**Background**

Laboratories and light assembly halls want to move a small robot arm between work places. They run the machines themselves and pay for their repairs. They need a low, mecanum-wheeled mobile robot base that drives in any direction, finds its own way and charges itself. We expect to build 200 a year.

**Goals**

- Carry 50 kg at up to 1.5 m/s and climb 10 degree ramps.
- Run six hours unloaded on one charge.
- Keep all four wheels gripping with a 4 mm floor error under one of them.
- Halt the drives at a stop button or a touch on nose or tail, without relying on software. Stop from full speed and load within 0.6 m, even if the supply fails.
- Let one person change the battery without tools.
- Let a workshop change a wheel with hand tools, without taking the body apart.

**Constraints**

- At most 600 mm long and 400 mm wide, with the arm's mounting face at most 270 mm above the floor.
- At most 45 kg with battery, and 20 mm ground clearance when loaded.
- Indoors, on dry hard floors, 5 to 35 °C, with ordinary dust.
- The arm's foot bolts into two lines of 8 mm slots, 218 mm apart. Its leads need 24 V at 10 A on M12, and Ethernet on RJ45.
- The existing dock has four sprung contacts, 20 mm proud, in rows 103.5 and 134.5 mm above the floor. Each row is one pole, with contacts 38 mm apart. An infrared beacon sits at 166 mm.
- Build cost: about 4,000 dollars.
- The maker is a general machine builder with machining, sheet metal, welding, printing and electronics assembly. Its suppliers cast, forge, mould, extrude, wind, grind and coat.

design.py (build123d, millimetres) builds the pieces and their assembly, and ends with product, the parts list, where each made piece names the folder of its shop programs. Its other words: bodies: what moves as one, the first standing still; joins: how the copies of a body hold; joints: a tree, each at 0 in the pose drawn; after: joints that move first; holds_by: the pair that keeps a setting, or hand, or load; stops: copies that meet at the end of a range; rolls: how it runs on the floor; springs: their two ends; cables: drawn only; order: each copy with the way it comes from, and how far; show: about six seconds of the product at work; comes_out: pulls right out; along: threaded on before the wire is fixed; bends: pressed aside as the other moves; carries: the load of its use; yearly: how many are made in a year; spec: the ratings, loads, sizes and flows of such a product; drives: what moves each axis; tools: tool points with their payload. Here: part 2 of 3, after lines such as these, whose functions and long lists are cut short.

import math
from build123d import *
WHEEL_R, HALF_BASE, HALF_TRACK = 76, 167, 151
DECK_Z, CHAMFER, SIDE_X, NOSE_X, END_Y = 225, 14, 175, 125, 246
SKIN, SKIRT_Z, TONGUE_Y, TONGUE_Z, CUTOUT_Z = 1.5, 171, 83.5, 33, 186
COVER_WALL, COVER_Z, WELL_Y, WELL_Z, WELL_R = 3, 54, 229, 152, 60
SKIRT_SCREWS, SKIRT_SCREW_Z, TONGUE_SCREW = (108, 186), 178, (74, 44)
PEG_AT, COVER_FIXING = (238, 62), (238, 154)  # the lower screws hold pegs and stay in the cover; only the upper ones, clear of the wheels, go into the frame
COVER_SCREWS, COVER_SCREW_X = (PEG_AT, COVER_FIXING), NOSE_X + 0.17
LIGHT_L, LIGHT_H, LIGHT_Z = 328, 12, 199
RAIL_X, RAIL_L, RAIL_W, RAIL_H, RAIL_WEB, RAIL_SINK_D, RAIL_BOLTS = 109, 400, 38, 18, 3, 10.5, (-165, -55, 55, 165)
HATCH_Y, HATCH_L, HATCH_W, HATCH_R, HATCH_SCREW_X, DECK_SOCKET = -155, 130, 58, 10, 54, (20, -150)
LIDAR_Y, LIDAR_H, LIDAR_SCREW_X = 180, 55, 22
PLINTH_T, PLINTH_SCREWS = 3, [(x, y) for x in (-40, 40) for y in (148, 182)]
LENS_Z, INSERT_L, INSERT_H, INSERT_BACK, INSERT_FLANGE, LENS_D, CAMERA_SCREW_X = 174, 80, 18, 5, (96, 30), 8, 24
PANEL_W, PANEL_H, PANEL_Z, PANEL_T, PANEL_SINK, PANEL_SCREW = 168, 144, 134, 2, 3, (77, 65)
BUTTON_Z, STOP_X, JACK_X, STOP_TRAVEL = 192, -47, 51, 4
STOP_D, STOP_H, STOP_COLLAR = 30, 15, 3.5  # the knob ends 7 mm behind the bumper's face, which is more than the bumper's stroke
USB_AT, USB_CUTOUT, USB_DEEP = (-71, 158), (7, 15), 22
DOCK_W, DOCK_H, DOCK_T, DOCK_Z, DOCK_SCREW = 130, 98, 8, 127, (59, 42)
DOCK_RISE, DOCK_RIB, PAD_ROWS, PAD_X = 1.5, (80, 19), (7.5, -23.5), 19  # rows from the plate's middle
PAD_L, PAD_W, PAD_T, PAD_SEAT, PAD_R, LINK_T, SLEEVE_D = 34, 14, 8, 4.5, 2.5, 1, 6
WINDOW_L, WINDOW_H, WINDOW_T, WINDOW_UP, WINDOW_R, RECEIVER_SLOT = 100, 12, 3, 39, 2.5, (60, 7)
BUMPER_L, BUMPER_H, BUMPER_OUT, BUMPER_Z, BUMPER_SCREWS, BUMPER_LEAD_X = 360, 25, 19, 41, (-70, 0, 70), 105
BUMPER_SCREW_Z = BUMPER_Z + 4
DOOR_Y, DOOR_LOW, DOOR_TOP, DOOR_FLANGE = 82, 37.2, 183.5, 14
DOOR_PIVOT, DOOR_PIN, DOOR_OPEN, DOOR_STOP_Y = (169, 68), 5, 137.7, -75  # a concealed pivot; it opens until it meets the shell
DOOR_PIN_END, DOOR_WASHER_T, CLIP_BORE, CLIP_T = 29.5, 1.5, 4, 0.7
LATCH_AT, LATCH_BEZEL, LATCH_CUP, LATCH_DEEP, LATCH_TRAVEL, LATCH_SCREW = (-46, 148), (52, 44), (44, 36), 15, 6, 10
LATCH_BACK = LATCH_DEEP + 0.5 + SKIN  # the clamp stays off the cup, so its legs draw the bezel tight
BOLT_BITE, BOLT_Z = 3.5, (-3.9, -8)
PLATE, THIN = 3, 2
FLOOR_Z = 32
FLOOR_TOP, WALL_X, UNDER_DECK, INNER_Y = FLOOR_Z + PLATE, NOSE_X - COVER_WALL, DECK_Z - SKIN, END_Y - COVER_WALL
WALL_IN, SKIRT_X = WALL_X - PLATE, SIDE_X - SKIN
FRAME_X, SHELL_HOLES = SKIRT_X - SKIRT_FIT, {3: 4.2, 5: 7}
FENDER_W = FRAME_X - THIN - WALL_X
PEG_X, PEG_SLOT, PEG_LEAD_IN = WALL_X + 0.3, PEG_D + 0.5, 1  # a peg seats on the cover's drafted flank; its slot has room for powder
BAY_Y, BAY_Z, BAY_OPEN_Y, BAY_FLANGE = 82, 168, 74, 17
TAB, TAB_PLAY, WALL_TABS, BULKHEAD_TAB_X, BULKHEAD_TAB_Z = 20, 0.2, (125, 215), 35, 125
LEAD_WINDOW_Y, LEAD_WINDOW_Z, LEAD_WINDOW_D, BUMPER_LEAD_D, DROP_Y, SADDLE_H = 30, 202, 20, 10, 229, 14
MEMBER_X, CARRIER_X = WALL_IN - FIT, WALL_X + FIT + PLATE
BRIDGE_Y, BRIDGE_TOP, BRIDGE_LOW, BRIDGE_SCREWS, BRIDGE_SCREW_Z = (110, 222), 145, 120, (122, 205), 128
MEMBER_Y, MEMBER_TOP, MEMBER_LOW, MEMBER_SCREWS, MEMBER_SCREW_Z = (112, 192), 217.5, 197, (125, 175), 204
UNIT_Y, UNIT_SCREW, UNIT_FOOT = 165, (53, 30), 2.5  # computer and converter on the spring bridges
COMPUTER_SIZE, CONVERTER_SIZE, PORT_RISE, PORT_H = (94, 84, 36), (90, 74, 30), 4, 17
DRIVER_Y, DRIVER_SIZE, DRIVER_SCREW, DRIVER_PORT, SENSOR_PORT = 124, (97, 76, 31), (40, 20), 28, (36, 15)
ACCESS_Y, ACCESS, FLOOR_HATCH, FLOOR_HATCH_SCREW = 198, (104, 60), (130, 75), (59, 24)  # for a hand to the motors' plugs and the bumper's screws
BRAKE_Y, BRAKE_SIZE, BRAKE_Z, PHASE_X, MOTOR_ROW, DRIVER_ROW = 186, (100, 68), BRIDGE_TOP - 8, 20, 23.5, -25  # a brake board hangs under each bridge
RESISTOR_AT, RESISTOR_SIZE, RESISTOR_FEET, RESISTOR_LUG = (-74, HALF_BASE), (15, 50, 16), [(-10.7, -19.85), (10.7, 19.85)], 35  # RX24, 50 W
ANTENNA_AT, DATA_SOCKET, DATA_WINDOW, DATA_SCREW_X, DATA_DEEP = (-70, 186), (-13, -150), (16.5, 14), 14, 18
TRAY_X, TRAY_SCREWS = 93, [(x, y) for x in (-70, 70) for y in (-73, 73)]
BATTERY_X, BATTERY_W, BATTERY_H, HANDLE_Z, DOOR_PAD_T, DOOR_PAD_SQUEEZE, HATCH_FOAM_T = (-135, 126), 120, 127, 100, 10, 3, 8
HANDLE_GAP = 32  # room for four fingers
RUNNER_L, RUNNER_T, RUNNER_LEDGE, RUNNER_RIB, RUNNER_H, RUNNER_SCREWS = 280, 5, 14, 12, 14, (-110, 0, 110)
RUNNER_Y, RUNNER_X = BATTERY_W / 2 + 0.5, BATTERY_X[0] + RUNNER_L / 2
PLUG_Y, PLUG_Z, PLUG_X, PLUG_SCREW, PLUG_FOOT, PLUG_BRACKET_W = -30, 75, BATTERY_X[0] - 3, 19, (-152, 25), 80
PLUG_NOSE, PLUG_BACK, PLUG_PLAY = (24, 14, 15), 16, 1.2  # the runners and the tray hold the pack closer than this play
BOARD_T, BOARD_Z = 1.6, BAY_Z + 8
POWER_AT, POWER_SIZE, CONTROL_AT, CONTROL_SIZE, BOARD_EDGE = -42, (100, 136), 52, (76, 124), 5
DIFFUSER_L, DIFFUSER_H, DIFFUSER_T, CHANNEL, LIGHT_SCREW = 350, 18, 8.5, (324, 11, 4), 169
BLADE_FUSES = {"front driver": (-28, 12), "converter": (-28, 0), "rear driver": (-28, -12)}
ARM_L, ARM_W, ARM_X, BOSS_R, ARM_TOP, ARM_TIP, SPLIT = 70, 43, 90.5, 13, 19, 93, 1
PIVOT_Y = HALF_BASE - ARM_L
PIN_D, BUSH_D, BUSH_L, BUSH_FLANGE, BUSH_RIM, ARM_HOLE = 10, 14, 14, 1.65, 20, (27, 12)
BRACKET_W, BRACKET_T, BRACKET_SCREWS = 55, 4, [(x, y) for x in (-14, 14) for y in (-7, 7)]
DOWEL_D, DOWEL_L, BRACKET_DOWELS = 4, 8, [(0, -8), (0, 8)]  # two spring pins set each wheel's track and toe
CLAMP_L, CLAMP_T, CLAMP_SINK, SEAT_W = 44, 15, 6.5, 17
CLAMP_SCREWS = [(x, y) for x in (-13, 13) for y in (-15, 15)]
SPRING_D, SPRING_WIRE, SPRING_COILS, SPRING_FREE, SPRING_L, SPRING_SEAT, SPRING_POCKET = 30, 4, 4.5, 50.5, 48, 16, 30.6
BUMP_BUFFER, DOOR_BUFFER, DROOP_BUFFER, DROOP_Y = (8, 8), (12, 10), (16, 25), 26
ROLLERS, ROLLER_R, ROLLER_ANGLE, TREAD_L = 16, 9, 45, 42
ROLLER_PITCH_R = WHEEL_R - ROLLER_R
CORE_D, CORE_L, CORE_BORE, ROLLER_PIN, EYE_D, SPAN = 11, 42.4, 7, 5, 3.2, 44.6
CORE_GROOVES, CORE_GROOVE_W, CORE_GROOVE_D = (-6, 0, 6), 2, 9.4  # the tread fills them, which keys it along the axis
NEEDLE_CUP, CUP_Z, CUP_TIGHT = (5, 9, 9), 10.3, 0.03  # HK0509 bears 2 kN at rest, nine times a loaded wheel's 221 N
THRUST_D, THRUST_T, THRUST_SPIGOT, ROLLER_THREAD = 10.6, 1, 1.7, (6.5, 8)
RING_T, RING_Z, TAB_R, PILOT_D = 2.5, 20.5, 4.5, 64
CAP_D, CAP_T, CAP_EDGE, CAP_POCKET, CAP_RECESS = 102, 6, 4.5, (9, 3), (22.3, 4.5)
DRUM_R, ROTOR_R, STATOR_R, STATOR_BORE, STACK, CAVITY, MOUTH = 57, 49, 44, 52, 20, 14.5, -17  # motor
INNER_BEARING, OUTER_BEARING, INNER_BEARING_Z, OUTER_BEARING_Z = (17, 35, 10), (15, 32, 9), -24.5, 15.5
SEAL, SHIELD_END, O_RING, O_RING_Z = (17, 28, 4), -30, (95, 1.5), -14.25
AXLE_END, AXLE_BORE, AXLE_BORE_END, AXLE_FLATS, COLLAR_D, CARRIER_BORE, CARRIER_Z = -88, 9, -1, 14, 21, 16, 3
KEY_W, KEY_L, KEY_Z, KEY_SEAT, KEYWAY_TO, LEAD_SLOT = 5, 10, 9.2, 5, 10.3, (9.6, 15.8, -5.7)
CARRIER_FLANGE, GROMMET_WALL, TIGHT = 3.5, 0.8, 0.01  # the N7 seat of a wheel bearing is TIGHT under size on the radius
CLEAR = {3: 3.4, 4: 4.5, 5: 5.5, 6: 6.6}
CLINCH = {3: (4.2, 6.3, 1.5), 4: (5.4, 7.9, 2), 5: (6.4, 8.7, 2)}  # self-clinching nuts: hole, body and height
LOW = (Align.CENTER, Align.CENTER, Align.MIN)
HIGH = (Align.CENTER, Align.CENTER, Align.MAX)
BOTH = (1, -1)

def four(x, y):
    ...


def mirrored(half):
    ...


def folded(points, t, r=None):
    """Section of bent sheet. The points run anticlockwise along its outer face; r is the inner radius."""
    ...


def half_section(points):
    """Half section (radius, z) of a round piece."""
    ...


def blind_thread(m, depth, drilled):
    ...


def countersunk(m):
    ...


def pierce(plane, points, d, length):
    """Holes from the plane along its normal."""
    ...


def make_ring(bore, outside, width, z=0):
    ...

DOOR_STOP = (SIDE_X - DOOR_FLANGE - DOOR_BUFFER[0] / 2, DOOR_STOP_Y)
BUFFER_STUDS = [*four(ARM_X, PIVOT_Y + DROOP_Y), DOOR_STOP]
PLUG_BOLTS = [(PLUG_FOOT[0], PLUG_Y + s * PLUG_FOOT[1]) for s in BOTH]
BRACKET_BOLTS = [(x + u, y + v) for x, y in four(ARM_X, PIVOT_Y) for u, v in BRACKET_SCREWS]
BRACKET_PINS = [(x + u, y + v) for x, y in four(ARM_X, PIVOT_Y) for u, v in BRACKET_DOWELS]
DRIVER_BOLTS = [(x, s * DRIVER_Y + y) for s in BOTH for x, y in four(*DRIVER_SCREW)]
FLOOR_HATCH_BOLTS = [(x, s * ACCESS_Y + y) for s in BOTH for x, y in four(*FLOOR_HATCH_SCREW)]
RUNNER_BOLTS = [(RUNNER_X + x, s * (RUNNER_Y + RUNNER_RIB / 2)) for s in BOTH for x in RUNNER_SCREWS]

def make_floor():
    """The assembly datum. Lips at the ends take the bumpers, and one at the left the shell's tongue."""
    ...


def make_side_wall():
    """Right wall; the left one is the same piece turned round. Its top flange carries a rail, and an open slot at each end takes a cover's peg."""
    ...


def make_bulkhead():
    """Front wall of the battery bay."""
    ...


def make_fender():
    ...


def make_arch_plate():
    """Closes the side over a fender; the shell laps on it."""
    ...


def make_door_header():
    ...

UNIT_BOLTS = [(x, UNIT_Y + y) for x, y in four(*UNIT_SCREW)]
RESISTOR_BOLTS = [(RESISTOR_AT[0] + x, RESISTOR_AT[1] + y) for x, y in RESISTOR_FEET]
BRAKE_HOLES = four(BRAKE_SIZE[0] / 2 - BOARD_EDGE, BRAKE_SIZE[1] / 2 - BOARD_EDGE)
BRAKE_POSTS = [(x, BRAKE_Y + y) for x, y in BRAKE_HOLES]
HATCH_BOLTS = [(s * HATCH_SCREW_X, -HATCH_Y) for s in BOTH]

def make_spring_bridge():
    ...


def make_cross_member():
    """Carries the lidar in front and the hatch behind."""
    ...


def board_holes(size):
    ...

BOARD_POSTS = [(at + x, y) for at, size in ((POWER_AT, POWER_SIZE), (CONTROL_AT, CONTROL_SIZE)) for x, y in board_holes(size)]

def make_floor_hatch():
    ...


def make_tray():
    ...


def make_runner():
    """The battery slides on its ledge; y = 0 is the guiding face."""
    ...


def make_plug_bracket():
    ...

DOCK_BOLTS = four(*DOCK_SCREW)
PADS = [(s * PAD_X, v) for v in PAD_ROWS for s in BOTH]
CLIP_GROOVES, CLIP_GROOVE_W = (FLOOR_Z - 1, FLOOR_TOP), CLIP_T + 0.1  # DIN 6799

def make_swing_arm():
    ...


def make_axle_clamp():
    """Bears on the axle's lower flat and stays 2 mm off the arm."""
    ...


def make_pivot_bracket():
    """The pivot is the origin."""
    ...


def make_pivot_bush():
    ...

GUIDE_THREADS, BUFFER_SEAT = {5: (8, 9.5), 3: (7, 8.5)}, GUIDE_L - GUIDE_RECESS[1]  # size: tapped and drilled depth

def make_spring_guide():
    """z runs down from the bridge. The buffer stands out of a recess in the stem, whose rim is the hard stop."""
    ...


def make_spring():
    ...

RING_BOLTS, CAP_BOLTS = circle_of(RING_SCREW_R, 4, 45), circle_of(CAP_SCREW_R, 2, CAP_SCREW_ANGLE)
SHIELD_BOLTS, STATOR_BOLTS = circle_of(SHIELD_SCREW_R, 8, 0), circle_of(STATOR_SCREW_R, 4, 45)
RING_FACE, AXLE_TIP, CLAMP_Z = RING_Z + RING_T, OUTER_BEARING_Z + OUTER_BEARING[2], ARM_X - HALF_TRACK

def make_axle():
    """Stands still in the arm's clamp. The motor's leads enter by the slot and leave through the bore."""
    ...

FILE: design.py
CARRIER_FACE, CARRIER_END = STACK / 2 + CARRIER_FLANGE, OUTER_BEARING_Z - 0.15  # the bearings keep this much end play
CARRIER_PILOT = [(STATOR_BORE / 2 - 0.52, CARRIER_Z), (STATOR_BORE / 2 - 0.02, CARRIER_Z + 0.5), (STATOR_BORE / 2 - 0.02, STACK / 2), (35, STACK / 2),
                 (35, CARRIER_FACE)]
CARRIER_BACK = [(10, CARRIER_END), (10, CARRIER_FACE), (35, CARRIER_FACE)]
CARRIER_INSIDE = [(CARRIER_BORE / 2 + 0.5, CARRIER_Z), (CARRIER_BORE / 2, CARRIER_Z + 0.5), (CARRIER_BORE / 2, CARRIER_END)]


def make_stator_carrier():
    with BuildPart() as carrier:
        revolve(half_section(CARRIER_PILOT + CARRIER_BACK[1::-1] + CARRIER_INSIDE[::-1]))
        Box(KEYWAY_TO, KEY_W, 2 * OUTER_BEARING_Z, align=(Align.MIN, Align.CENTER, Align.MIN), mode=Mode.SUBTRACT)
        with Locations(*[(*p, CARRIER_FACE) for p in STATOR_BOLTS]):
            countersunk(3)
    return carrier.part


DRUM_END, ROTOR_Z = 27, STACK / 2 + 1
DRUM_OUTSIDE = [(21, DRUM_END), (22, DRUM_END - 1), (22, RING_FACE), (PILOT_D / 2 - 0.5, RING_FACE), (PILOT_D / 2, RING_FACE - 0.5), (PILOT_D / 2, RING_Z),
                (DRUM_R - 0.5, RING_Z), (DRUM_R, RING_Z - 0.5), (DRUM_R, MOUTH)]
DRUM_INSIDE = [(ROTOR_R + 0.4, MOUTH), (ROTOR_R, MOUTH + 1), (ROTOR_R, ROTOR_Z), (46, ROTOR_Z), (46, CAVITY), (OUTER_BEARING[1] / 2 + 0.5, CAVITY),
               (OUTER_BEARING[1] / 2 - TIGHT, CAVITY + 0.5), (OUTER_BEARING[1] / 2 - TIGHT, AXLE_TIP), (12.5, AXLE_TIP), (12.5, AXLE_TIP + 1)]
DRUM_THREAD = (7.5, 9)


def make_drum():
    with BuildPart() as drum:
        revolve(half_section([(0, DRUM_END), *DRUM_OUTSIDE, *DRUM_INSIDE, (0, AXLE_TIP + 1)]))
        pierce(Plane.XY.offset(CAVITY), RING_BOLTS, 4, RING_Z - CAVITY)
        pierce(Plane.XY.offset(CAVITY), CAP_BOLTS, 3, RING_Z - CAVITY)
        with Locations(*[Pos(*p, MOUTH) * Rot(180, 0, 0) for p in SHIELD_BOLTS]):
            blind_thread(3, *DRUM_THREAD)
    return drum.part


SPIGOT_R, SPIGOT_END, GROOVE_R, GROOVE_W, MAGNET_RING = ROTOR_R - 0.02, -ROTOR_Z - 0.5, 47.8, 2.15, (36, 50, 3)
SHIELD_SPIGOT = [(SPIGOT_R - 0.5, SPIGOT_END), (SPIGOT_R, SPIGOT_END - 0.8), (SPIGOT_R, MOUTH), (DRUM_R, MOUTH), (DRUM_R, -RING_Z)]
SHIELD_BACK = [(21, SHIELD_END), (22, SHIELD_END + 1), (22, -RING_FACE), (PILOT_D / 2 - 0.5, -RING_FACE), (PILOT_D / 2, 0.5 - RING_FACE),
               (PILOT_D / 2, -RING_Z), (DRUM_R, -RING_Z)]
SHIELD_INSIDE = [(45.5, SPIGOT_END), (45.5, -CAVITY), (MAGNET_RING[1] / 2 + 0.05, -CAVITY), (MAGNET_RING[1] / 2 + 0.05, -CAVITY - 1),
                 (INNER_BEARING[1] / 2 + 0.5, -CAVITY - 1), (INNER_BEARING[1] / 2 - TIGHT, -CAVITY - 1.5),
                 (INNER_BEARING[1] / 2 - TIGHT, INNER_BEARING_Z), (SEAL[1] / 2 + 0.5, INNER_BEARING_Z), (SEAL[1] / 2, INNER_BEARING_Z - 0.5),
                 (SEAL[1] / 2, SHIELD_END)]


def make_end_shield():
    with BuildPart() as shield:
        revolve(half_section(SHIELD_SPIGOT + SHIELD_BACK[-2::-1] + SHIELD_INSIDE[::-1]))
        add(make_ring(2 * GROOVE_R, 2 * ROTOR_R, GROOVE_W, O_RING_Z - GROOVE_W / 2), mode=Mode.SUBTRACT)
        pierce(Plane.XY.offset(-RING_Z), RING_BOLTS, 4, RING_Z - CAVITY)
        with Locations(*[Pos(*p, -RING_Z) * Rot(180, 0, 0) for p in SHIELD_BOLTS]):
            countersunk(3)
    return shield.part


# ================================================================ mecanum wheel
def make_side_ring(hand):
    """A toothed disc with one tab for each roller, bent square to the roller's axis."""
    slant = math.radians(ROLLER_ANGLE)
    reach = SPAN / 2 + RING_T  # from the roller's middle to the tab's outer face
    eye = (reach * math.sin(slant), reach * math.cos(slant))
    knee = (reach - RING_FACE * math.cos(slant)) / math.sin(slant)
    bend = knee - 2 * RING_T * math.tan(slant / 2)
    tip, root = ROLLER_PITCH_R + TAB_R, ROLLER_PITCH_R - TAB_R
    tooth = [(tip, 2), (tip, bend), (root, bend), (root, bend - 1.2), (root - RING_T, bend - 1.2), (root - RING_T, 21)]
    teeth = [Vector(x, hand * y).rotate(Axis.Z, hand * k * 360 / ROLLERS) for k in range(ROLLERS) for x, y in tooth]
    to_eye = [(eye[0] + (TAB_R + 1) * math.cos(slant), eye[1] - (TAB_R + 1) * math.sin(slant)), (knee, RING_FACE), (bend - 1, RING_FACE)]
    section = Plane(origin=(ROLLER_PITCH_R, 0, 0), x_dir=(0, hand, 0), z_dir=(hand, 0, 0))
    outer_face = Plane(origin=(ROLLER_PITCH_R, hand * eye[0], eye[1]), x_dir=(1, 0, 0), z_dir=(0, hand * math.sin(slant), math.cos(slant)))
    with BuildPart() as tab:
        extrude(section * folded(to_eye, RING_T), TAB_R, both=True)
        with BuildSketch(outer_face):
            Rectangle(3 * TAB_R, 2 * TAB_R, align=(Align.CENTER, Align.MIN if hand > 0 else Align.MAX))
            Circle(TAB_R, mode=Mode.SUBTRACT)
            Circle(EYE_D / 2)
        extrude(amount=RING_T + 0.5, both=True, mode=Mode.SUBTRACT)
    with BuildPart() as ring:
        with BuildSketch(Plane.XY.offset(RING_Z)):
            Polygon(*teeth[::hand], align=None)
            Circle(PILOT_D / 2 + 0.1, mode=Mode.SUBTRACT)
        extrude(amount=RING_T)
        with PolarLocations(0, ROLLERS):
            add(tab.part)
        pierce(Plane.XY.offset(RING_Z), RING_BOLTS, CLEAR[4], RING_T)
        pierce(Plane.XY.offset(RING_Z), CAP_BOLTS, CLEAR[3], RING_T)
    return ring.part


def make_side_ring_a():
    return make_side_ring(1)


def make_side_ring_b():
    return make_side_ring(-1)


TREAD_END_R, TREAD_EDGE = 7.45, 0.6  # on the curve that keeps the wheel's outline round; the bevel takes the load off the free edge
GRIP = SPAN + 2 * RING_T


def core_grooves():
    return [make_ring(CORE_GROOVE_D, CORE_D, CORE_GROOVE_W, z - CORE_GROOVE_W / 2) for z in CORE_GROOVES]


def make_roller_tread():
    with BuildPart() as tread:
        with BuildSketch(Plane.XZ) as section:
            with BuildLine():
                crown = ThreePointArc((TREAD_END_R, -TREAD_L / 2), (ROLLER_R, 0), (TREAD_END_R, TREAD_L / 2))
                Polyline(crown @ 1, (CORE_D / 2, TREAD_L / 2), (CORE_D / 2, -TREAD_L / 2), crown @ 0)
            make_face()
            chamfer(section.vertices().group_by(Axis.X)[-1], TREAD_EDGE)
        revolve()
        add(core_grooves())
    return tread.part


SEAT_R = (NEEDLE_CUP[1] - CUP_TIGHT) / 2
CORE_SEAT = [(SEAT_R + 0.3, CORE_L / 2), (SEAT_R, CORE_L / 2 - 0.3), (SEAT_R, CUP_Z), (CORE_BORE / 2, CUP_Z)]


def make_roller_core():
    with BuildPart() as core:
        revolve(half_section([(CORE_D / 2, CORE_L / 2), *CORE_SEAT, *[(r, -z) for r, z in CORE_SEAT[::-1]], (CORE_D / 2, -CORE_L / 2)]))
        add(core_grooves(), mode=Mode.SUBTRACT)
    return core.part


def make_roller_cap():
    """Takes the roller's thrust to the tab and keeps dust from the needles. z = 0 lies on the core's end."""
    spigot, bore = SEAT_R + 0.04, ROLLER_PIN / 2 + 0.15
    with BuildPart() as cap:
        revolve(half_section([(bore, -THRUST_SPIGOT), (spigot - 0.3, -THRUST_SPIGOT), (spigot, 0.3 - THRUST_SPIGOT), (spigot, 0), (THRUST_D / 2, 0),
                              (THRUST_D / 2, THRUST_T), (bore + 0.3, THRUST_T), (bore, THRUST_T - 0.3)]))
    return cap.part


ROLLER_AXLE_END = [(ROLLER_PIN / 2 - 0.3, SPAN / 2), (ROLLER_PIN / 2, SPAN / 2 - 0.3)]


def make_roller_axle():
    """Hardened and ground h6 as sold, so the needles run on it. A screw at each end draws a tab onto it."""
    with BuildPart() as axle:
        revolve(half_section([(0, SPAN / 2), *ROLLER_AXLE_END, *[(r, -z) for r, z in ROLLER_AXLE_END[::-1]], (0, -SPAN / 2)]))
        with Locations(Pos(0, 0, SPAN / 2), Pos(0, 0, -SPAN / 2) * Rot(180, 0, 0)):
            blind_thread(3, *ROLLER_THREAD)
    return axle.part


def make_hub_cap():
    with BuildPart() as cap:
        Cylinder(CAP_D / 2, CAP_T, align=LOW)
        fillet(cap.edges().group_by(Axis.Z)[-1], CAP_EDGE)
        Cylinder(*CAP_RECESS, align=LOW, mode=Mode.SUBTRACT)  # centres it on the drum's boss
        pierce(Plane.XY, RING_BOLTS, *CAP_POCKET)
        with Locations(*[(*p, CAP_T) for p in CAP_BOLTS]):
            countersunk(3)
    return cap.part


# ================================================================ boards
def make_board(size, holes, pegs=()):
    with BuildPart() as board:
        with BuildSketch():
            RectangleRounded(*size, 2)
        extrude(amount=BOARD_T)
        pierce(Plane.XY, holes, 3.2, BOARD_T)
        pierce(Plane.XY, pegs, 2.4, BOARD_T)
    return board.part


def make_power_board():
    return make_board(POWER_SIZE, board_holes(POWER_SIZE), list(BLADE_FUSES.values()))


def make_control_board():
    return make_board(CONTROL_SIZE, board_holes(CONTROL_SIZE))


def make_brake_board():
    return make_board(BRAKE_SIZE, BRAKE_HOLES)


def make_light_board():
    return make_board((DIFFUSER_L, DIFFUSER_H), [(s * LIGHT_SCREW, 0) for s in BOTH])


# ================================================================ bought parts
def hexagon(across):
    with BuildSketch() as sketch:
        RegularPolygon(across / 2, 6, major_radius=False)
    return sketch.sketch


def make_screw(head, m, length, key):
    """head: its half section from the shank upward."""
    top = head[-1][1]
    with BuildPart() as screw:
        revolve(half_section([(0, -length), (0.4 * m, -length), (m / 2, 0.12 * m - length), *head, (0, top)]))
        extrude(Pos(0, 0, top) * hexagon(key), -0.35 * m, mode=Mode.SUBTRACT)
    return screw.part


def make_button_screw(m, length):
    return make_screw([(m / 2, 0), (0.95 * m, 0), (0.95 * m, 0.08 * m), (0.865 * m, 0.22 * m), (0.42 * m, 0.55 * m)], m, length, {3: 2, 4: 2.5, 5: 3}[m])


def make_flat_screw(m, length):
    return make_screw([(m / 2, -0.62 * m), (1.12 * m, 0)], m, length, 2)


def make_cap_screw(m, length):
    r = {3: 2.75, 6: 5}[m]
    return make_screw([(m / 2, 0), (r, 0), (r, 0.9 * m), (0.9 * r, m)], m, length, {3: 2.5, 6: 5}[m])


def make_shoulder_screw():
    with BuildPart() as screw:
        revolve(half_section([(0, 7), (7.5, 7), (8, 6.5), (8, 0), (PIN_D / 2 - 0.01, 0), (PIN_D / 2 - 0.01, -BRACKET_W), (4, -BRACKET_W),
                              (4, -BRACKET_W - 12.2), (3.2, -BRACKET_W - 13), (0, -BRACKET_W - 13)]))
        extrude(Pos(0, 0, 7) * hexagon(5), -4, mode=Mode.SUBTRACT)
    return screw.part


def make_nut(m, across, height, collar=0):
    with BuildPart() as nut:
        extrude(hexagon(across), height)
        if collar:
            Cylinder(0.46 * across, height + collar, align=LOW)
        Hole(m / 2)
    return nut.part


def make_clinch_nut(m):
    shank, body, height = CLINCH[m]
    with BuildPart() as nut:
        revolve(half_section([(m / 2, -0.9), (shank / 2, -0.9), (shank / 2, 0), (body / 2, 0), (body / 2, height), (m / 2, height)]))
    return nut.part


def make_spring_pin():
    """Drawn as it sits in its hole, with the slit shut"""
    r = DOWEL_D / 2
    with BuildPart() as pin:
        revolve(half_section([(r - 0.8, 0), (r - 0.3, 0), (r, 0.7), (r, DOWEL_L - 0.7), (r - 0.3, DOWEL_L), (r - 0.8, DOWEL_L)]))
    return pin.part


def make_clip():
    with BuildPart() as clip:
        add(make_ring(CLIP_BORE, 9, CLIP_T))
        Box(5, 3.3, CLIP_T, align=(Align.MIN, Align.CENTER, Align.MIN), mode=Mode.SUBTRACT)
    return clip.part


def make_cable_bush(hole, grip):
    """z = 0 lies on the sheet; the hole's far edge is grip below."""
    r = hole / 2
    with BuildPart() as bush:
        revolve(half_section([(r - 1.5, -grip), (r - 1.5, 0.8), (r - 0.8, 1.5), (r + 1.5, 1.5), (r + 1.5, 0), (r + 0.1, 0), (r + 0.1, 0.5 - grip),
                              (r - 0.4, -grip)]))
    return bush.part


def make_cable_saddle(width):
    """The cable runs along x, SADDLE_H above the sticky base."""
    with BuildPart() as saddle:
        Box(12, width + 5.6, 1.5, align=LOW)
        with BuildSketch(Plane.YZ):
            RectangleRounded(width + 2.6, SADDLE_H + 5, 1, align=(Align.CENTER, Align.MIN))
            with Locations((0, SADDLE_H)):
                RectangleRounded(width, 7, 2, mode=Mode.SUBTRACT)
        extrude(amount=2, both=True)
    return saddle.part


def make_buffer(d, height, m):
    with BuildPart() as buffer:
        Cylinder(d / 2, height, align=LOW)
        Cylinder(m / 2, 6, align=HIGH)
    return buffer.part


def make_inner_race(bore, outside, width):
    return make_ring(bore, bore + 0.32 * (outside - bore), width)


def make_outer_race(bore, outside, width):
    return make_ring(bore + 0.355 * (outside - bore), outside, width)


def make_o_ring():
    with BuildPart() as ring:
        Torus(sum(O_RING) / 2, O_RING[1] / 2)
    return ring.part


def make_lead_grommet():
    with BuildPart() as grommet:
        with BuildSketch(Plane.YZ.offset(COLLAR_D / 2)):
            with Locations((0, LEAD_SLOT[2])):
                SlotOverall(LEAD_SLOT[1], LEAD_SLOT[0], rotation=90)
            offset(amount=-GROMMET_WALL, mode=Mode.SUBTRACT)
        extrude(amount=-5)
    return grommet.part


def make_lead_bush():
    with BuildPart() as bush:
        revolve(half_section([(4, 6), (4, -0.8), (4.7, -1.5), (6.5, -1.5), (6.5, 0), (AXLE_BORE / 2 + 0.02, 0), (AXLE_BORE / 2 + 0.02, 5.5), (4.2, 6)]))
    return bush.part


def make_key():
    with BuildPart() as key:
        with BuildSketch(Plane.YZ.offset(KEY_SEAT)):
            with Locations((0, KEY_Z)):
                SlotOverall(KEY_L, KEY_W, rotation=90)
        extrude(amount=KEY_W)
    return key.part


def make_stator():
    """27 wound teeth."""
    with BuildPart() as stator:
        with BuildSketch():
            Circle(STATOR_R)
            Circle(STATOR_BORE / 2, mode=Mode.SUBTRACT)
            with PolarLocations(STATOR_R, 27):
                Rectangle(3, 2.5, mode=Mode.SUBTRACT)
            with Locations(*STATOR_BOLTS):
                Circle(1.5, mode=Mode.SUBTRACT)
        extrude(amount=STACK / 2, both=True)
        with PolarLocations(39, 27, start_angle=180 / 27):
            Box(6, 7.4, STACK + 6)
    return stator.part


def make_rotor():
    """30 magnets in a steel ring."""
    with BuildPart() as rotor:
        with BuildSketch():
            Circle(ROTOR_R - 0.03)
            Circle(STATOR_R + 0.5, mode=Mode.SUBTRACT)
            with PolarLocations(STATOR_R + 0.5, 30):
                Rectangle(4, 1.2, mode=Mode.SUBTRACT)
        extrude(amount=ROTOR_Z, both=True)
    return rotor.part


def make_encoder():
    with BuildPart() as encoder:
        add(make_ring(30, 69, BOARD_T, -STACK / 2 - BOARD_T))
        with Locations((22, 4, -STACK / 2)):
            Box(5, 6, 5.5, align=LOW)
        pierce(Plane.XY.offset(-STACK), STATOR_BOLTS[::2], 3.2, STACK)
    return encoder.part

def make_battery():
    length = BATTERY_X[1] - BATTERY_X[0]
    with BuildPart() as battery:
        with Locations((sum(BATTERY_X) / 2, 0, FLOOR_TOP + RUNNER_T)):
            Box(length, BATTERY_W, BATTERY_H, align=LOW)
        chamfer(battery.edges(), 2)
        with BuildSketch(Plane.XY.offset(HANDLE_Z)):
            with Locations((BATTERY_X[1], 0)):
                RectangleRounded(2 * (SKIRT_X - DOOR_PAD_T + DOOR_PAD_SQUEEZE - BATTERY_X[1]), 96, 8)
                RectangleRounded(2 * HANDLE_GAP, 84, 3, mode=Mode.SUBTRACT)
        extrude(amount=8, both=True)
        with Locations((BATTERY_X[0], PLUG_Y, PLUG_Z)):
            Box(2 * PLUG_NOSE[2] + 1, PLUG_NOSE[0] + 2 * PLUG_PLAY, PLUG_NOSE[1] + 2 * PLUG_PLAY, mode=Mode.SUBTRACT)
    return battery.part


def make_battery_plug():
    """z = 0 lies on the bracket; the nose enters the battery."""
    with BuildPart() as plug:
        Box(26, 16, PLUG_BACK, align=HIGH)
        Box(48, 18, BATTERY_X[0] - PLUG_X, align=LOW)
        with Locations((0, 0, BATTERY_X[0] - PLUG_X)):
            Box(*PLUG_NOSE, align=LOW)
        chamfer(plug.edges().group_by(Axis.Z)[-1], 1.5)
        pierce(Plane.XY, [(s * PLUG_SCREW, 0) for s in BOTH], 3, 3)
    return plug.part


def make_driver():
    """Two servo channels in a finned case: supply and bus sockets along one edge, phases along the other, sensor sockets in one long side."""
    with BuildPart() as driver:
        Box(*DRIVER_SIZE, align=LOW)
        with Locations((0, 0, DRIVER_SIZE[2])):
            with GridLocations(8, 1, 11, 1):
                Box(4, 40, 10, mode=Mode.SUBTRACT)
            with GridLocations(1, 2 * DRIVER_PORT, 1, 2):
                Box(94, 10, 2 * PORT_RISE)
        with Locations(*[(s * SENSOR_PORT[0], DRIVER_SIZE[1] / 2, SENSOR_PORT[1]) for s in BOTH]):
            Box(22, 2 * PORT_RISE, 8)
        pierce(Plane.XY, four(*DRIVER_SCREW), 4, 8)
    return driver.part


def make_brake_resistor():
    """Wire wound in a ribbed aluminium case, with two feet and a solder lug at each end."""
    with BuildPart() as resistor:
        Box(*RESISTOR_SIZE, align=LOW)
        with Locations((0, 0, RESISTOR_SIZE[2])):
            with GridLocations(4, 1, 3, 1):
                Box(2, RESISTOR_SIZE[1], 3, mode=Mode.SUBTRACT)
        with Locations(*RESISTOR_FEET):
            Box(7.6, 10, UNIT_FOOT, align=LOW)
        with Locations((0, 0, RESISTOR_SIZE[2] / 2)):
            Cylinder(1.5, 2 * RESISTOR_LUG, rotation=(90, 0, 0))
        pierce(Plane.XY, RESISTOR_FEET, 3.2, UNIT_FOOT)
    return resistor.part


def make_flanged_unit(size, fan):
    with BuildPart() as unit:
        Box(2 * UNIT_SCREW[0] + 10, size[1], UNIT_FOOT, align=LOW)
        Box(*size, align=LOW)
        with Locations((0, 0, PORT_H)):  # a row of sockets at each end
            Box(size[0] - 8, size[1] + 2 * PORT_RISE, 11)
        with Locations((0, 0, size[2])):
            if fan:
                Cylinder(24, 6, mode=Mode.SUBTRACT)
                Cylinder(10, 3, align=HIGH)
                with GridLocations(5, 1, 10, 1):  # finger guard
                    Box(1.5, 50, 1, align=HIGH)
            else:
                with GridLocations(8, 1, 10, 1):
                    Box(4, size[1], 14, mode=Mode.SUBTRACT)
        pierce(Plane.XY, four(*UNIT_SCREW), CLEAR[3], UNIT_FOOT)
    return unit.part


def make_lidar():
    with BuildPart() as lidar:
        with BuildSketch():
            RectangleRounded(68, 46, 14)
        with BuildSketch(Plane.XY.offset(LIDAR_H)):
            RectangleRounded(64, 30, 11)
        loft()
        fillet(lidar.edges().group_by(Axis.Z)[-1], 4)
        pierce(Plane.XZ.offset(-30), [(0, LIDAR_H + 20)], 54, 60)
        pierce(Plane.XY, [(s * LIDAR_SCREW_X, 0) for s in BOTH], 3, 8)
    return lidar.part


def make_camera():
    """z = 0 lies on the insert's back."""
    with BuildPart() as camera:
        Box(2 * CAMERA_SCREW_X + 8, 14, 2, align=HIGH)
        Box(36, 24, 12, align=HIGH)
        Cylinder(LENS_D / 2 - 0.1, INSERT_BACK + COVER_WALL - 0.3, align=LOW)
        pierce(Plane.XY.offset(-2), [(s * CAMERA_SCREW_X, 0) for s in BOTH], CLEAR[3], 2)
    return camera.part


def make_receiver():
    with BuildPart() as receiver:
        with BuildSketch():
            SlotOverall(RECEIVER_SLOT[0] - 0.2, RECEIVER_SLOT[1] - 0.2)
        extrude(amount=4)
        Box(68, 11, 5, align=HIGH)
    return receiver.part


def make_bumper():
    """A ribbed rubber switching edge on its aluminium foot."""
    h = BUMPER_H / 2
    with BuildPart() as bumper:
        with BuildSketch(Plane.YZ) as section:
            Polygon((0, -h), (9, -h), (BUMPER_OUT - 1.5, -h + 3), (BUMPER_OUT - 1.5, h - 3), (9, h), (0, h), align=None)
            fillet(section.vertices().group_by(Axis.X)[-1], 6)
            with Locations((BUMPER_OUT - 2.2, 0), (BUMPER_OUT - 3.4, 6.5), (BUMPER_OUT - 3.4, -6.5)):
                Circle(2.2)
        extrude(amount=BUMPER_L / 2, both=True)
        pierce(Plane.XZ.offset(-7), [(x, BUMPER_SCREW_Z - BUMPER_Z) for x in BUMPER_SCREWS], 4, 7)
    return bumper.part


def make_latch_housing():
    with BuildPart() as housing:
        with BuildSketch():
            RectangleRounded(*LATCH_BEZEL, 5)
        extrude(amount=2)
        chamfer(housing.edges().group_by(Axis.Z)[-1], 1)
        with BuildSketch():
            RectangleRounded(*LATCH_CUP, 3)
        extrude(amount=-LATCH_DEEP)
        with BuildSketch(Plane.XZ):  # the back end slopes, so the cup can be swung into the door
            Polygon((LATCH_CUP[0] / 2, 0), (LATCH_CUP[0] / 2 - 3, -LATCH_DEEP), (LATCH_CUP[0] / 2, -LATCH_DEEP), align=None)
        extrude(amount=LATCH_CUP[1], both=True, mode=Mode.SUBTRACT)
        with BuildSketch(Plane.XY.offset(2)):
            RectangleRounded(LATCH_CUP[0] - 4, LATCH_CUP[1] - 4, 2)
        extrude(amount=BOLT_Z[1] - 2.3, mode=Mode.SUBTRACT)
        with Locations((-LATCH_CUP[0] / 2, 0, sum(BOLT_Z) / 2)):
            Box(6, 10.4, BOLT_Z[0] - BOLT_Z[1] + 0.3, mode=Mode.SUBTRACT)
        pierce(Plane.XY.offset(-LATCH_DEEP), [(s * LATCH_SCREW, 0) for s in BOTH], 3, 6)
    return housing.part


def make_latch_slide():
    """The finger plate and its bolt, whose nose is bevelled to slam shut. The bevel starts 1 mm before the arch plate's edge."""
    back, edge, (front, rear) = 2 - LATCH_CUP[0] / 2, -TONGUE_Y - LATCH_AT[0], BOLT_Z
    nose = edge - BOLT_BITE
    with BuildPart() as slide:
        with BuildSketch(Plane.XY.offset(rear - 0.1)):
            with Locations((back, 0)):
                RectangleRounded(LATCH_CUP[0] - 4 - LATCH_TRAVEL, LATCH_CUP[1] - 4.4, 2, align=(Align.MIN, Align.CENTER))
        extrude(amount=5)
        with Locations((-back - LATCH_TRAVEL, 0, rear + 4.9)):
            Box(3, LATCH_CUP[1] - 9, 4, align=(Align.MAX, Align.CENTER, Align.MIN))
        with BuildSketch(Plane.XZ):
            Polygon((nose, front), (nose, front - 0.7), (edge + 1, rear), (back + 1, rear), (back + 1, front), align=None)
        extrude(amount=5, both=True)
    return slide.part


STOP_CATCH = STOP_COLLAR - 3


def make_stop_switch():
    floor = STOP_CATCH - 2 - STOP_TRAVEL
    with BuildPart() as switch:
        revolve(half_section([(0, floor), (5.1, floor), (5.1, STOP_CATCH), (4.1, STOP_CATCH), (4.1, STOP_COLLAR), (11, STOP_COLLAR), (12, STOP_COLLAR - 1),
                              (12, 0), (8, 0), (8, -14), (7.3, -14), (7.3, -32), (0, -32)]))
    return switch.part


def make_stop_knob():
    r, under = STOP_D / 2, STOP_COLLAR + STOP_TRAVEL
    with BuildPart() as knob:
        with BuildSketch(Plane.XZ):
            with BuildLine():
                dome = RadiusArc((0, STOP_H), (r - 2.5, STOP_H - 2.2), 37)
                rim = TangentArc(dome @ 1, (r, STOP_H - 5.5), tangent=dome % 1)
                Polyline(rim @ 1, (r, under + 1), (11, under), (4, under), (4, STOP_CATCH), (5, STOP_CATCH), (5, STOP_CATCH - 2), (0, STOP_CATCH - 2), dome @ 0)
            make_face()
        revolve()
    return knob.part


def make_power_button():
    with BuildPart() as button:
        revolve(half_section([(0, 2.2), (4.8, 2.2), (4.8, 1.2), (6.5, 1.2), (6.5, 2.2), (8.5, 2.2), (10, 0.8), (10, 0), (8, 0), (8, -14), (7, -14), (7, -26),
                              (0, -26)]))
    return button.part


def make_jack():
    with BuildPart() as jack:
        revolve(half_section([(0, -1), (1, -1), (1, -7), (2.8, -7), (2.8, 2), (5, 2), (5, 0), (4, 0), (4, -8), (3.25, -8), (3.25, -13), (0, -13)]))
    return jack.part


def make_deck_socket():
    with BuildPart() as socket:
        revolve(half_section([(0, 1), (4.2, 1), (4.2, 7.5), (6, 7.5), (6, 2), (7.5, 2), (7.5, 0), (6, 0), (6, -10), (4.5, -10), (4.5, -14), (0, -14)]))
    return socket.part


def make_data_socket():
    """RJ45, with its lead at the side. z = 0 lies on the hatch's underside."""
    with BuildPart() as socket:
        Box(2 * DATA_SCREW_X + 8, 10, 5, align=HIGH)
        Box(20, 18, DATA_DEEP, align=HIGH)
        Box(11.9, 8.5, 14, align=HIGH, mode=Mode.SUBTRACT)
        pierce(Plane.XY.offset(-5), [(s * DATA_SCREW_X, 0) for s in BOTH], 3, 5)
    return socket.part


def make_service_socket():
    """USB A. z = 0 lies on the panel's face; a barb at each end catches behind the panel."""
    width, height = USB_CUTOUT
    with BuildPart() as socket:
        Box(width, height, USB_DEEP, align=HIGH)
        chamfer(socket.edges().filter_by(Axis.Z), 0.5)
        with BuildSketch():
            RectangleRounded(width + 1.5, height + 2.5, 1)
        extrude(amount=0.8)
        with BuildSketch(Plane.YZ):
            Polygon(*mirrored([(height / 2, -PANEL_T - 4), (height / 2 + 0.6, -PANEL_T - 0.1)]), align=None)
        extrude(amount=2, both=True)
        Box(5.1, 12.5, 18, mode=Mode.SUBTRACT)
    return socket.part


def make_antenna():
    with BuildPart() as antenna:
        Box(40, 10, 1, align=LOW)
    return antenna.part


# ================================================================ where everything sits
X, Y, Z = Vector(1, 0, 0), Vector(0, 1, 0), Vector(0, 0, 1)
HERE, TURNED, FLIP = Location(), Rot(0, 0, 180), Rot(180, 0, 0)
ENDS = [HERE, TURNED]


def facing(origin, z_dir, x_dir=None):
    return Plane(origin=origin, x_dir=x_dir, z_dir=z_dir).location


def heading(place, way=Z):
    return (place * Pos(way)).position - place.position


# name, side, end, and the angle at which the wheel stands; the first two have right-handed rollers
CORNERS = [("front left", -1, 1, 90), ("rear right", 1, -1, -5), ("front right", 1, 1, 53), ("rear left", -1, -1, 76)]
ARMS = [Pos(sx * ARM_X, sy * PIVOT_Y, WHEEL_R) * Rot(0, 0, 90 - 90 * sy) for _, sx, sy, _ in CORNERS]
AXLES = [facing((sx * HALF_TRACK, sy * HALF_BASE, WHEEL_R), sx * X, Z) for _, sx, sy, _ in CORNERS]
WHEELS = [axle * Rot(0, 0, corner[3]) for axle, corner in zip(AXLES, CORNERS)]
PINS = [facing((sx * ARM_X, sy * PIVOT_Y, WHEEL_R), sx * X, Z) for _, sx, sy, _ in CORNERS]
ROLLER_SEATS = [wheel * Rot(0, 0, k * 360 / ROLLERS) * Pos(ROLLER_PITCH_R, 0, 0) * Rot(sx * sy * ROLLER_ANGLE, 0, 0)
                for wheel, (_, sx, sy, _) in zip(WHEELS, CORNERS) for k in range(ROLLERS)]
ROLLER_ENDS = lambda z: [seat * end * Pos(0, 0, z) for seat in ROLLER_SEATS for end in (HERE, FLIP)]
PANEL = facing((0, PANEL_SINK - END_Y, PANEL_Z), -Y, X)
DOCK = PANEL * Pos(0, DOCK_Z - PANEL_Z)
STOP, POWER_BUTTON, JACK = (PANEL * Pos(x, BUTTON_Z - PANEL_Z) for x in (STOP_X, 0, JACK_X))
BEHIND_PANEL = Pos(0, 0, -PANEL_T) * FLIP
INSERT = facing((0, INNER_Y, LENS_Z), Y, -X)
LATCH = facing((SIDE_X, *LATCH_AT), X, Y)
PLUG = facing((PLUG_X, PLUG_Y, PLUG_Z), X, Y)
LIGHTS = [facing((s * SKIRT_X, 0, LIGHT_Z), s * X, s * Y) for s in BOTH]
SOCKET = Pos(*DECK_SOCKET, MEMBER_TOP + THIN)
DATA = Pos(*DATA_SOCKET, MEMBER_TOP)
BRAKES = [end * facing((0, BRAKE_Y, BRAKE_Z), -Z, -X) for end in ENDS]
BELOW = lambda points: [Pos(*p, FLOOR_Z) * FLIP for p in points]
SIDEWAYS = lambda x, points: [facing((s * x, y, z), s * X, Z) for s in BOTH for y, z in points]
MIRRORED = lambda points: [(s * y, z) for s in BOTH for y, z in points]
INWARD = lambda x, points: [end * facing((s * x, y, z), -s * X, Z) for end in ENDS for s in BOTH for y, z in points]
DROPS = {"supply": -40, "bus": 24}  # where the drivers' leads run down the bulkheads

PLACES = {
    "Floor": [HERE],
    "Side wall": ENDS,
    "Bulkhead": ENDS,
    "Fender": [Pos(sx * (WALL_X + FENDER_W / 2), 0, 0) * Rot(0, 0, 90 - 90 * sy) for _, sx, sy, _ in CORNERS],
    "Arch plate": [Pos(sx * (FRAME_X - THIN / 2), 0, 0) * Rot(0, 0, 90 - 90 * sy) for _, sx, sy, _ in CORNERS],
    "Door header": [HERE],
    "Clinch nut": [Pos(s * RAIL_X, y, UNDER_DECK - PLATE) * FLIP for s in BOTH for y in RAIL_BOLTS],
    "Floor nut": BELOW(BUFFER_STUDS),
    "Tray nut": [end * Pos(*p, BAY_Z - THIN) * FLIP for end in ENDS for p in TRAY_SCREWS if p[1] > 0],
    "Shell nut": [facing((sx * (FRAME_X - THIN), sy * y, SKIRT_SCREW_Z), -sx * X, Z) for _, sx, sy, _ in CORNERS for y in SKIRT_SCREWS],
    "Wall bush": [facing((s * WALL_IN, y, LEAD_WINDOW_Z), -s * X, Z) for s in BOTH for y in (-LEAD_WINDOW_Y, LEAD_WINDOW_Y)],
    "Bulkhead saddle": [facing((x, s * BAY_Y, BULKHEAD_TAB_Z), s * Y, Z) for s in BOTH for x in DROPS.values()],
    "Wall saddle": [end * facing((WALL_IN, DROP_Y, z), -X, Z) for end in ENDS for z in (85, 135)],
    "Spring bridge": ENDS,
    "Bridge nut": INWARD(MEMBER_X - PLATE, [(y, BRIDGE_SCREW_Z) for y in BRIDGE_SCREWS]),
    "Bridge screw": SIDEWAYS(WALL_X, MIRRORED([(y, BRIDGE_SCREW_Z) for y in BRIDGE_SCREWS])),
    "Cross member": ENDS,
    "Member nut": INWARD(MEMBER_X - THIN, [(y, MEMBER_SCREW_Z) for y in MEMBER_SCREWS]),
    "Hatch nut": [TURNED * Pos(*p, MEMBER_TOP - THIN) * FLIP for p in HATCH_BOLTS],
    "Member screw": SIDEWAYS(WALL_X, MIRRORED([(y, MEMBER_SCREW_Z) for y in MEMBER_SCREWS])),
    "Runner": [Pos(RUNNER_X, 0, FLOOR_TOP) * end * Pos(0, RUNNER_Y, 0) for end in ENDS],
    "Runner screw": BELOW(RUNNER_BOLTS),
    "Plug bracket": [HERE],
    "Plug bracket nut": [Pos(*p, FLOOR_TOP + PLATE) for p in PLUG_BOLTS],
    "Plug bracket screw": BELOW(PLUG_BOLTS),
    "Battery plug": [PLUG],
    "Plug screw": [PLUG * Pos(s * PLUG_SCREW, 0, -PLATE) * FLIP for s in BOTH],
    "Battery": [HERE],
    "Tray": [Pos(0, 0, BAY_Z)],
    "Tray screw": [Pos(*p, BAY_Z + THIN) for p in TRAY_SCREWS],
    "Board standoff": [Pos(*p, BAY_Z) for p in BOARD_POSTS],
    "Power board": [Pos(POWER_AT, 0, BOARD_Z)],
    "Control board": [Pos(CONTROL_AT, 0, BOARD_Z)],
    "Board screw": [Pos(*p, BOARD_Z + BOARD_T) for p in BOARD_POSTS],
    "Motor driver": [end * Pos(0, DRIVER_Y, FLOOR_TOP) for end in ENDS],
    "Driver screw": BELOW(DRIVER_BOLTS),
    "Computer": [Pos(0, UNIT_Y, BRIDGE_TOP)],
    "Converter": [Pos(0, -UNIT_Y, BRIDGE_TOP)],
    "Unit screw": [end * Pos(*p, BRIDGE_TOP + UNIT_FOOT) for end in ENDS for p in UNIT_BOLTS],
    "Brake resistor": [Pos(*RESISTOR_AT, BRIDGE_TOP)],
    "Resistor screw": [Pos(*p, BRIDGE_TOP + UNIT_FOOT) for p in RESISTOR_BOLTS],
    "Brake standoff": [end * Pos(*p, BRIDGE_TOP) * FLIP for end in ENDS for p in BRAKE_POSTS],
    "Brake board": BRAKES,
    "Brake board screw": [board * Pos(*p, BOARD_T) for board in BRAKES for p in BRAKE_HOLES],
    "Floor hatch": [Pos(0, s * ACCESS_Y, FLOOR_Z - THIN) for s in BOTH],
    "Floor hatch screw": [Pos(*p, FLOOR_Z - THIN) * FLIP for p in FLOOR_HATCH_BOLTS],
    "Pivot bracket": ARMS,
    "Bracket pin": [Pos(*p, FLOOR_Z) for p in BRACKET_PINS],
    "Bracket screw": BELOW(BRACKET_BOLTS),
    "Bracket nut": [Pos(*p, FLOOR_TOP + BRACKET_T) for p in BRACKET_BOLTS],
    "Swing arm": ARMS,
    "Pivot bush": [pin * end * Pos(0, 0, -ARM_W / 2) for pin in PINS for end in (HERE, FLIP)],
    "Pivot screw": [pin * Pos(0, 0, BRACKET_W / 2) for pin in PINS],
    "Pivot washer": [pin * FLIP * Pos(0, 0, BRACKET_W / 2) for pin in PINS],
    "Pivot nut": [pin * FLIP * Pos(0, 0, BRACKET_W / 2 + 1.6) for pin in PINS],
    "Spring": [arm * Pos(0, ARM_L, SPRING_SEAT) for arm in ARMS],
    "Spring guide": [Pos(sx * ARM_X, sy * HALF_BASE, BRIDGE_TOP - PLATE) * FLIP for _, sx, sy, _ in CORNERS],
    "Guide screw": [Pos(sx * ARM_X, sy * HALF_BASE, BRIDGE_TOP) for _, sx, sy, _ in CORNERS],
    "Bump stop": [Pos(sx * ARM_X, sy * HALF_BASE, BRIDGE_TOP - PLATE - BUFFER_SEAT) * FLIP for _, sx, sy, _ in CORNERS],
    "Droop stop": [arm * Pos(0, DROOP_Y, FLOOR_TOP - WHEEL_R) for arm in ARMS],
    "Axle clamp": [arm * Pos(0, ARM_L, 0) for arm in ARMS],
    "Clamp screw": [arm * Pos(x, ARM_L + y, CLAMP_SINK - SPLIT - CLAMP_T) * FLIP for arm in ARMS for x, y in CLAMP_SCREWS],
    "Axle": AXLES,
    "Lead grommet": AXLES,
    "Lead bush": [axle * Pos(0, 0, AXLE_END) for axle in AXLES],
    "Key": AXLES,
    "Stator carrier": AXLES,
    "Stator": AXLES,
    "Stator screw": [axle * Pos(*p, CARRIER_FACE) for axle in AXLES for p in STATOR_BOLTS],
    "Encoder": AXLES,
    "Encoder screw": [axle * Pos(*p, -STACK / 2 - BOARD_T) * FLIP for axle in AXLES for p in STATOR_BOLTS[::2]],
    "Inboard bearing inner ring": [axle * Pos(0, 0, INNER_BEARING_Z) for axle in AXLES],
    "Inboard bearing outer ring": [wheel * Pos(0, 0, INNER_BEARING_Z) for wheel in WHEELS],
    "Outboard bearing inner ring": [axle * Pos(0, 0, OUTER_BEARING_Z) for axle in AXLES],
    "Outboard bearing outer ring": [wheel * Pos(0, 0, OUTER_BEARING_Z) for wheel in WHEELS],
    "Drum": WHEELS,
    "Rotor": WHEELS,
    "End shield": WHEELS,
    "Encoder ring": [wheel * Pos(0, 0, -CAVITY - 1) for wheel in WHEELS],
    "Shaft seal": [wheel * Pos(0, 0, SHIELD_END) for wheel in WHEELS],
    "O-ring": [wheel * Pos(0, 0, O_RING_Z) for wheel in WHEELS],
    "Shield screw": [wheel * Pos(*p, -RING_Z) * FLIP for wheel in WHEELS for p in SHIELD_BOLTS],
    "Side ring A": [wheel * side for wheel in WHEELS[:2] for side in (HERE, FLIP)],
    "Side ring B": [wheel * side for wheel in WHEELS[2:] for side in (HERE, FLIP)],
    "Ring screw": [wheel * side * Pos(*p, RING_FACE) for wheel in WHEELS for side in (HERE, FLIP) for p in RING_BOLTS],
    "Roller tread": ROLLER_SEATS,
    "Roller core": ROLLER_SEATS,
    "Roller bearing": ROLLER_ENDS(CUP_Z),
    "Roller cap": ROLLER_ENDS(CORE_L / 2),
    "Roller axle": ROLLER_SEATS,
    "Roller screw": ROLLER_ENDS(GRIP / 2),
    "Hub cap": [wheel * Pos(0, 0, RING_FACE) for wheel in WHEELS],
    "Cap screw": [wheel * Pos(*p, RING_FACE + CAP_T) for wheel in WHEELS for p in CAP_BOLTS],
    "Bumper carrier": ENDS,
    "Bumper": [end * Pos(0, END_Y, BUMPER_Z) for end in ENDS],
    "Bumper screw": [end * facing((x, INNER_Y - PLATE, BUMPER_SCREW_Z), -Y, X) for end in ENDS for x in BUMPER_SCREWS],
    "Bumper bush": [end * facing((BUMPER_LEAD_X, INNER_Y - PLATE, BUMPER_SCREW_Z), -Y, X) for end in ENDS],
    "Front cover": [HERE],
    "Rear cover": [TURNED],
    "Cover screw": SIDEWAYS(COVER_SCREW_X, MIRRORED(COVER_SCREWS)),
    "Cover peg": SIDEWAYS(PEG_X, MIRRORED([PEG_AT])),
    "Lens insert": [INSERT],
    "Camera insert": [INSERT * Pos(s * CAMERA_SCREW_X, 0, -INSERT_BACK) * FLIP for s in BOTH],
    "Camera": [INSERT * Pos(0, 0, -INSERT_BACK)],
    "Camera screw": [INSERT * Pos(s * CAMERA_SCREW_X, 0, -INSERT_BACK - 2) * FLIP for s in BOTH],
    "Antenna": [facing((ANTENNA_AT[0], INNER_Y, ANTENNA_AT[1]), -Y, X)],
    "Panel insert": [PANEL * Pos(*p, -PANEL_T) for p in four(*PANEL_SCREW)],
    "Rear panel": [PANEL],
    "Panel screw": [PANEL * Pos(*p) for p in four(*PANEL_SCREW)],
    "Charging plate": [DOCK],
    "Charging plate insert": [DOCK * Pos(*p) * FLIP for p in DOCK_BOLTS],
    "Charging plate screw": [DOCK * Pos(*p) * BEHIND_PANEL for p in DOCK_BOLTS],
    "Contact pad": [DOCK * Pos(*p, PAD_SEAT) for p in PADS],
    "Pad sleeve": [DOCK * Pos(*p) for p in PADS],
    "Pad link": [DOCK * Pos(0, v, -LINK_T) for v in PAD_ROWS],
    "Pad screw": [DOCK * Pos(*p, -LINK_T) * FLIP for p in PADS],
    "Dock window": [DOCK * Pos(0, WINDOW_UP, DOCK_T - WINDOW_T)],
    "Dock receiver": [DOCK * Pos(0, WINDOW_UP)],
    "Stop switch": [STOP],
    "Stop knob": [STOP],
    "Power button": [POWER_BUTTON],
    "Button nut": [STOP * BEHIND_PANEL, POWER_BUTTON * BEHIND_PANEL],
    "Charge jack": [JACK],
    "Jack nut": [JACK * BEHIND_PANEL],
    "Service socket": [PANEL * Pos(USB_AT[0], USB_AT[1] - PANEL_Z)],
    "Door": [HERE],
    "Door pin": [Pos(*DOOR_PIVOT)],
    "Door clip": [Pos(*DOOR_PIVOT, z) * TURNED for z in CLIP_GROOVES],
    "Door washer": [Pos(*DOOR_PIVOT, z) for z in (DOOR_LOW - DOOR_WASHER_T, DOOR_TOP)],
    "Door stop": [Pos(*DOOR_STOP, FLOOR_TOP)],
    "Door pad": [facing((SKIRT_X, 0, HANDLE_Z), -X, Y)],
    "Latch housing": [LATCH],
    "Latch slide": [LATCH],
    "Latch clamp": [LATCH],
    "Latch screw": [LATCH * Pos(s * LATCH_SCREW, 0, -LATCH_BACK) * FLIP for s in BOTH],
    "Shell": [HERE],
    "Shell screw": SIDEWAYS(SIDE_X, MIRRORED([(y, SKIRT_SCREW_Z) for y in SKIRT_SCREWS])) + SIDEWAYS(SIDE_X, MIRRORED([TONGUE_SCREW]))[2:],
    "Diffuser": LIGHTS,
    "Light board": [light * Pos(0, 0, -DIFFUSER_T - BOARD_T) for light in LIGHTS],
    "Light screw": [light * Pos(s * LIGHT_SCREW, 0, -DIFFUSER_T - BOARD_T) * FLIP for light in LIGHTS for s in BOTH],
    "Rail": [Pos(s * RAIL_X, 0, DECK_Z) for s in BOTH],
    "Rail screw": [Pos(s * RAIL_X, y, DECK_Z + RAIL_WEB) for s in BOTH for y in RAIL_BOLTS],
    "Rail cap": [facing((s * RAIL_X, RAIL_L / 2, DECK_Z), -Y, X) for s in BOTH],
    "Hatch frame": [Pos(0, HATCH_Y, (MEMBER_TOP + UNDER_DECK) / 2)],
    "Hatch": [Pos(0, HATCH_Y, MEMBER_TOP)],
    "Hatch screw": [Pos(s * HATCH_SCREW_X, HATCH_Y, MEMBER_TOP + THIN) for s in BOTH],
    "Deck socket": [SOCKET],
    "Socket nut": [SOCKET * Pos(0, 0, -THIN) * FLIP],
    "Data socket": [DATA],
    "Data socket screw": [DATA * Pos(s * DATA_SCREW_X, 0, THIN) for s in BOTH],
    "Plinth standoff": [Pos(*p, MEMBER_TOP - THIN) for p in PLINTH_SCREWS],
    "Lidar plinth": [Pos(0, 0, DECK_Z)],
    "Plinth screw": [Pos(*p, DECK_Z + PLINTH_T) for p in PLINTH_SCREWS],
    "Lidar": [Pos(0, LIDAR_Y, DECK_Z + PLINTH_T)],
    "Lidar screw": [Pos(s * LIDAR_SCREW_X, LIDAR_Y, DECK_Z) * FLIP for s in BOTH],
}


def placed(name, piece):
    return [place * piece for place in PLACES[name]]


if __name__ == "__main__":
    assembly = Compound(children=[
        *placed("Floor", make_floor()),  # Floor
        *placed("Side wall", make_side_wall()),  # Side wall
        *placed("Bulkhead", make_bulkhead()),  # Bulkhead
        *placed("Fender", make_fender()),  # Fender
        *placed("Arch plate", make_arch_plate()),  # Arch plate
        *placed("Door header", make_door_header()),  # Door header
        *placed("Clinch nut", make_clinch_nut(5)),  # Clinch nut
        *placed("Floor nut", make_clinch_nut(4)),  # Floor nut
        *placed("Tray nut", make_clinch_nut(3)),  # Tray nut
        *placed("Shell nut", make_clinch_nut(3)),  # Shell nut
        *placed("Wall bush", make_cable_bush(LEAD_WINDOW_D, 2 * PLATE)),  # Wall bush
        *placed("Bulkhead saddle", make_cable_saddle(12.4)),  # Bulkhead saddle
        *placed("Wall saddle", make_cable_saddle(6.4)),  # Wall saddle
        *placed("Spring bridge", make_spring_bridge()),  # Spring bridge
        *placed("Bridge nut", make_clinch_nut(5)),  # Bridge nut

        *placed("Bridge screw", make_button_screw(5, 10)),  # Bridge screw
        *placed("Cross member", make_cross_member()),  # Cross member
        *placed("Member nut", make_clinch_nut(4)),  # Member nut
        *placed("Hatch nut", make_clinch_nut(3)),  # Hatch nut
        *placed("Member screw", make_button_screw(4, 8)),  # Member screw
        *placed("Runner", make_runner()),  # Runner
        *placed("Runner screw", make_button_screw(4, 12)),  # Runner screw
        *placed("Plug bracket", make_plug_bracket()),  # Plug bracket
        *placed("Plug bracket nut", make_clinch_nut(4)),  # Plug bracket nut
        *placed("Plug bracket screw", make_button_screw(4, 8)),  # Plug bracket screw
        *placed("Battery plug", make_battery_plug()),  # Battery plug
        *placed("Plug screw", make_button_screw(3, 6)),  # Plug screw
        *placed("Battery", make_battery()),  # Battery
        *placed("Tray", make_tray()),  # Tray
        *placed("Tray screw", make_button_screw(3, 6)),  # Tray screw
        *placed("Board standoff", make_ring(3, 4.2, 8)),  # Board standoff
        *placed("Power board", make_power_board()),  # Power board
        *placed("Control board", make_control_board()),  # Control board
        *placed("Board screw", make_button_screw(3, 6)),  # Board screw
        *placed("Motor driver", make_driver()),  # Motor driver
        *placed("Driver screw", make_button_screw(4, 10)),  # Driver screw
        *placed("Computer", make_flanged_unit(COMPUTER_SIZE, fan=True)),  # Computer
        *placed("Converter", make_flanged_unit(CONVERTER_SIZE, fan=False)),  # Converter
        *placed("Unit screw", make_button_screw(3, 6)),  # Unit screw
        *placed("Brake resistor", make_brake_resistor()),  # Brake resistor
        *placed("Resistor screw", make_button_screw(3, 6)),  # Resistor screw
        *placed("Brake standoff", make_ring(3, 4.2, 8)),  # Brake standoff
        *placed("Brake board", make_brake_board()),  # Brake board
        *placed("Brake board screw", make_button_screw(3, 6)),  # Brake board screw
        *placed("Floor hatch", make_floor_hatch()),  # Floor hatch
        *placed("Floor hatch screw", make_button_screw(4, 6)),  # Floor hatch screw
        *placed("Pivot bracket", make_pivot_bracket()),  # Pivot bracket
        *placed("Bracket pin", make_spring_pin()),  # Bracket pin
        *placed("Bracket screw", make_button_screw(5, 14)),  # Bracket screw
        *placed("Bracket nut", make_nut(5, 8, 4.7, 1.5)),  # Bracket nut
        *placed("Swing arm", make_swing_arm()),  # Swing arm
        *placed("Pivot bush", make_pivot_bush()),  # Pivot bush
        *placed("Pivot screw", make_shoulder_screw()),  # Pivot screw
        *placed("Pivot washer", make_ring(8.4, 16, 1.6)),  # Pivot washer
        *placed("Pivot nut", make_nut(8, 13, 6.8, 2.4)),  # Pivot nut
        *placed("Spring", make_spring()),  # Spring
        *placed("Spring guide", make_spring_guide()),  # Spring guide
        *placed("Guide screw", make_button_screw(5, 10)),  # Guide screw
        *placed("Bump stop", make_buffer(*BUMP_BUFFER, 3)),  # Bump stop
        *placed("Droop stop", make_buffer(*DROOP_BUFFER, 4)),  # Droop stop
        *placed("Axle clamp", make_axle_clamp()),  # Axle clamp
        *placed("Clamp screw", make_cap_screw(6, 25)),  # Clamp screw
        *placed("Axle", make_axle()),  # Axle
        *placed("Lead grommet", make_lead_grommet()),  # Lead grommet
        *placed("Lead bush", make_lead_bush()),  # Lead bush
        *placed("Key", make_key()),  # Key
        *placed("Stator carrier", make_stator_carrier()),  # Stator carrier
        *placed("Stator", make_stator()),  # Stator
        *placed("Stator screw", make_flat_screw(3, 10)),  # Stator screw
        *placed("Encoder", make_encoder()),  # Encoder
        *placed("Encoder screw", make_button_screw(3, 6)),  # Encoder screw
        *placed("Inboard bearing inner ring", make_inner_race(*INNER_BEARING)),  # Inboard bearing inner ring
        *placed("Inboard bearing outer ring", make_outer_race(*INNER_BEARING)),  # Inboard bearing outer ring
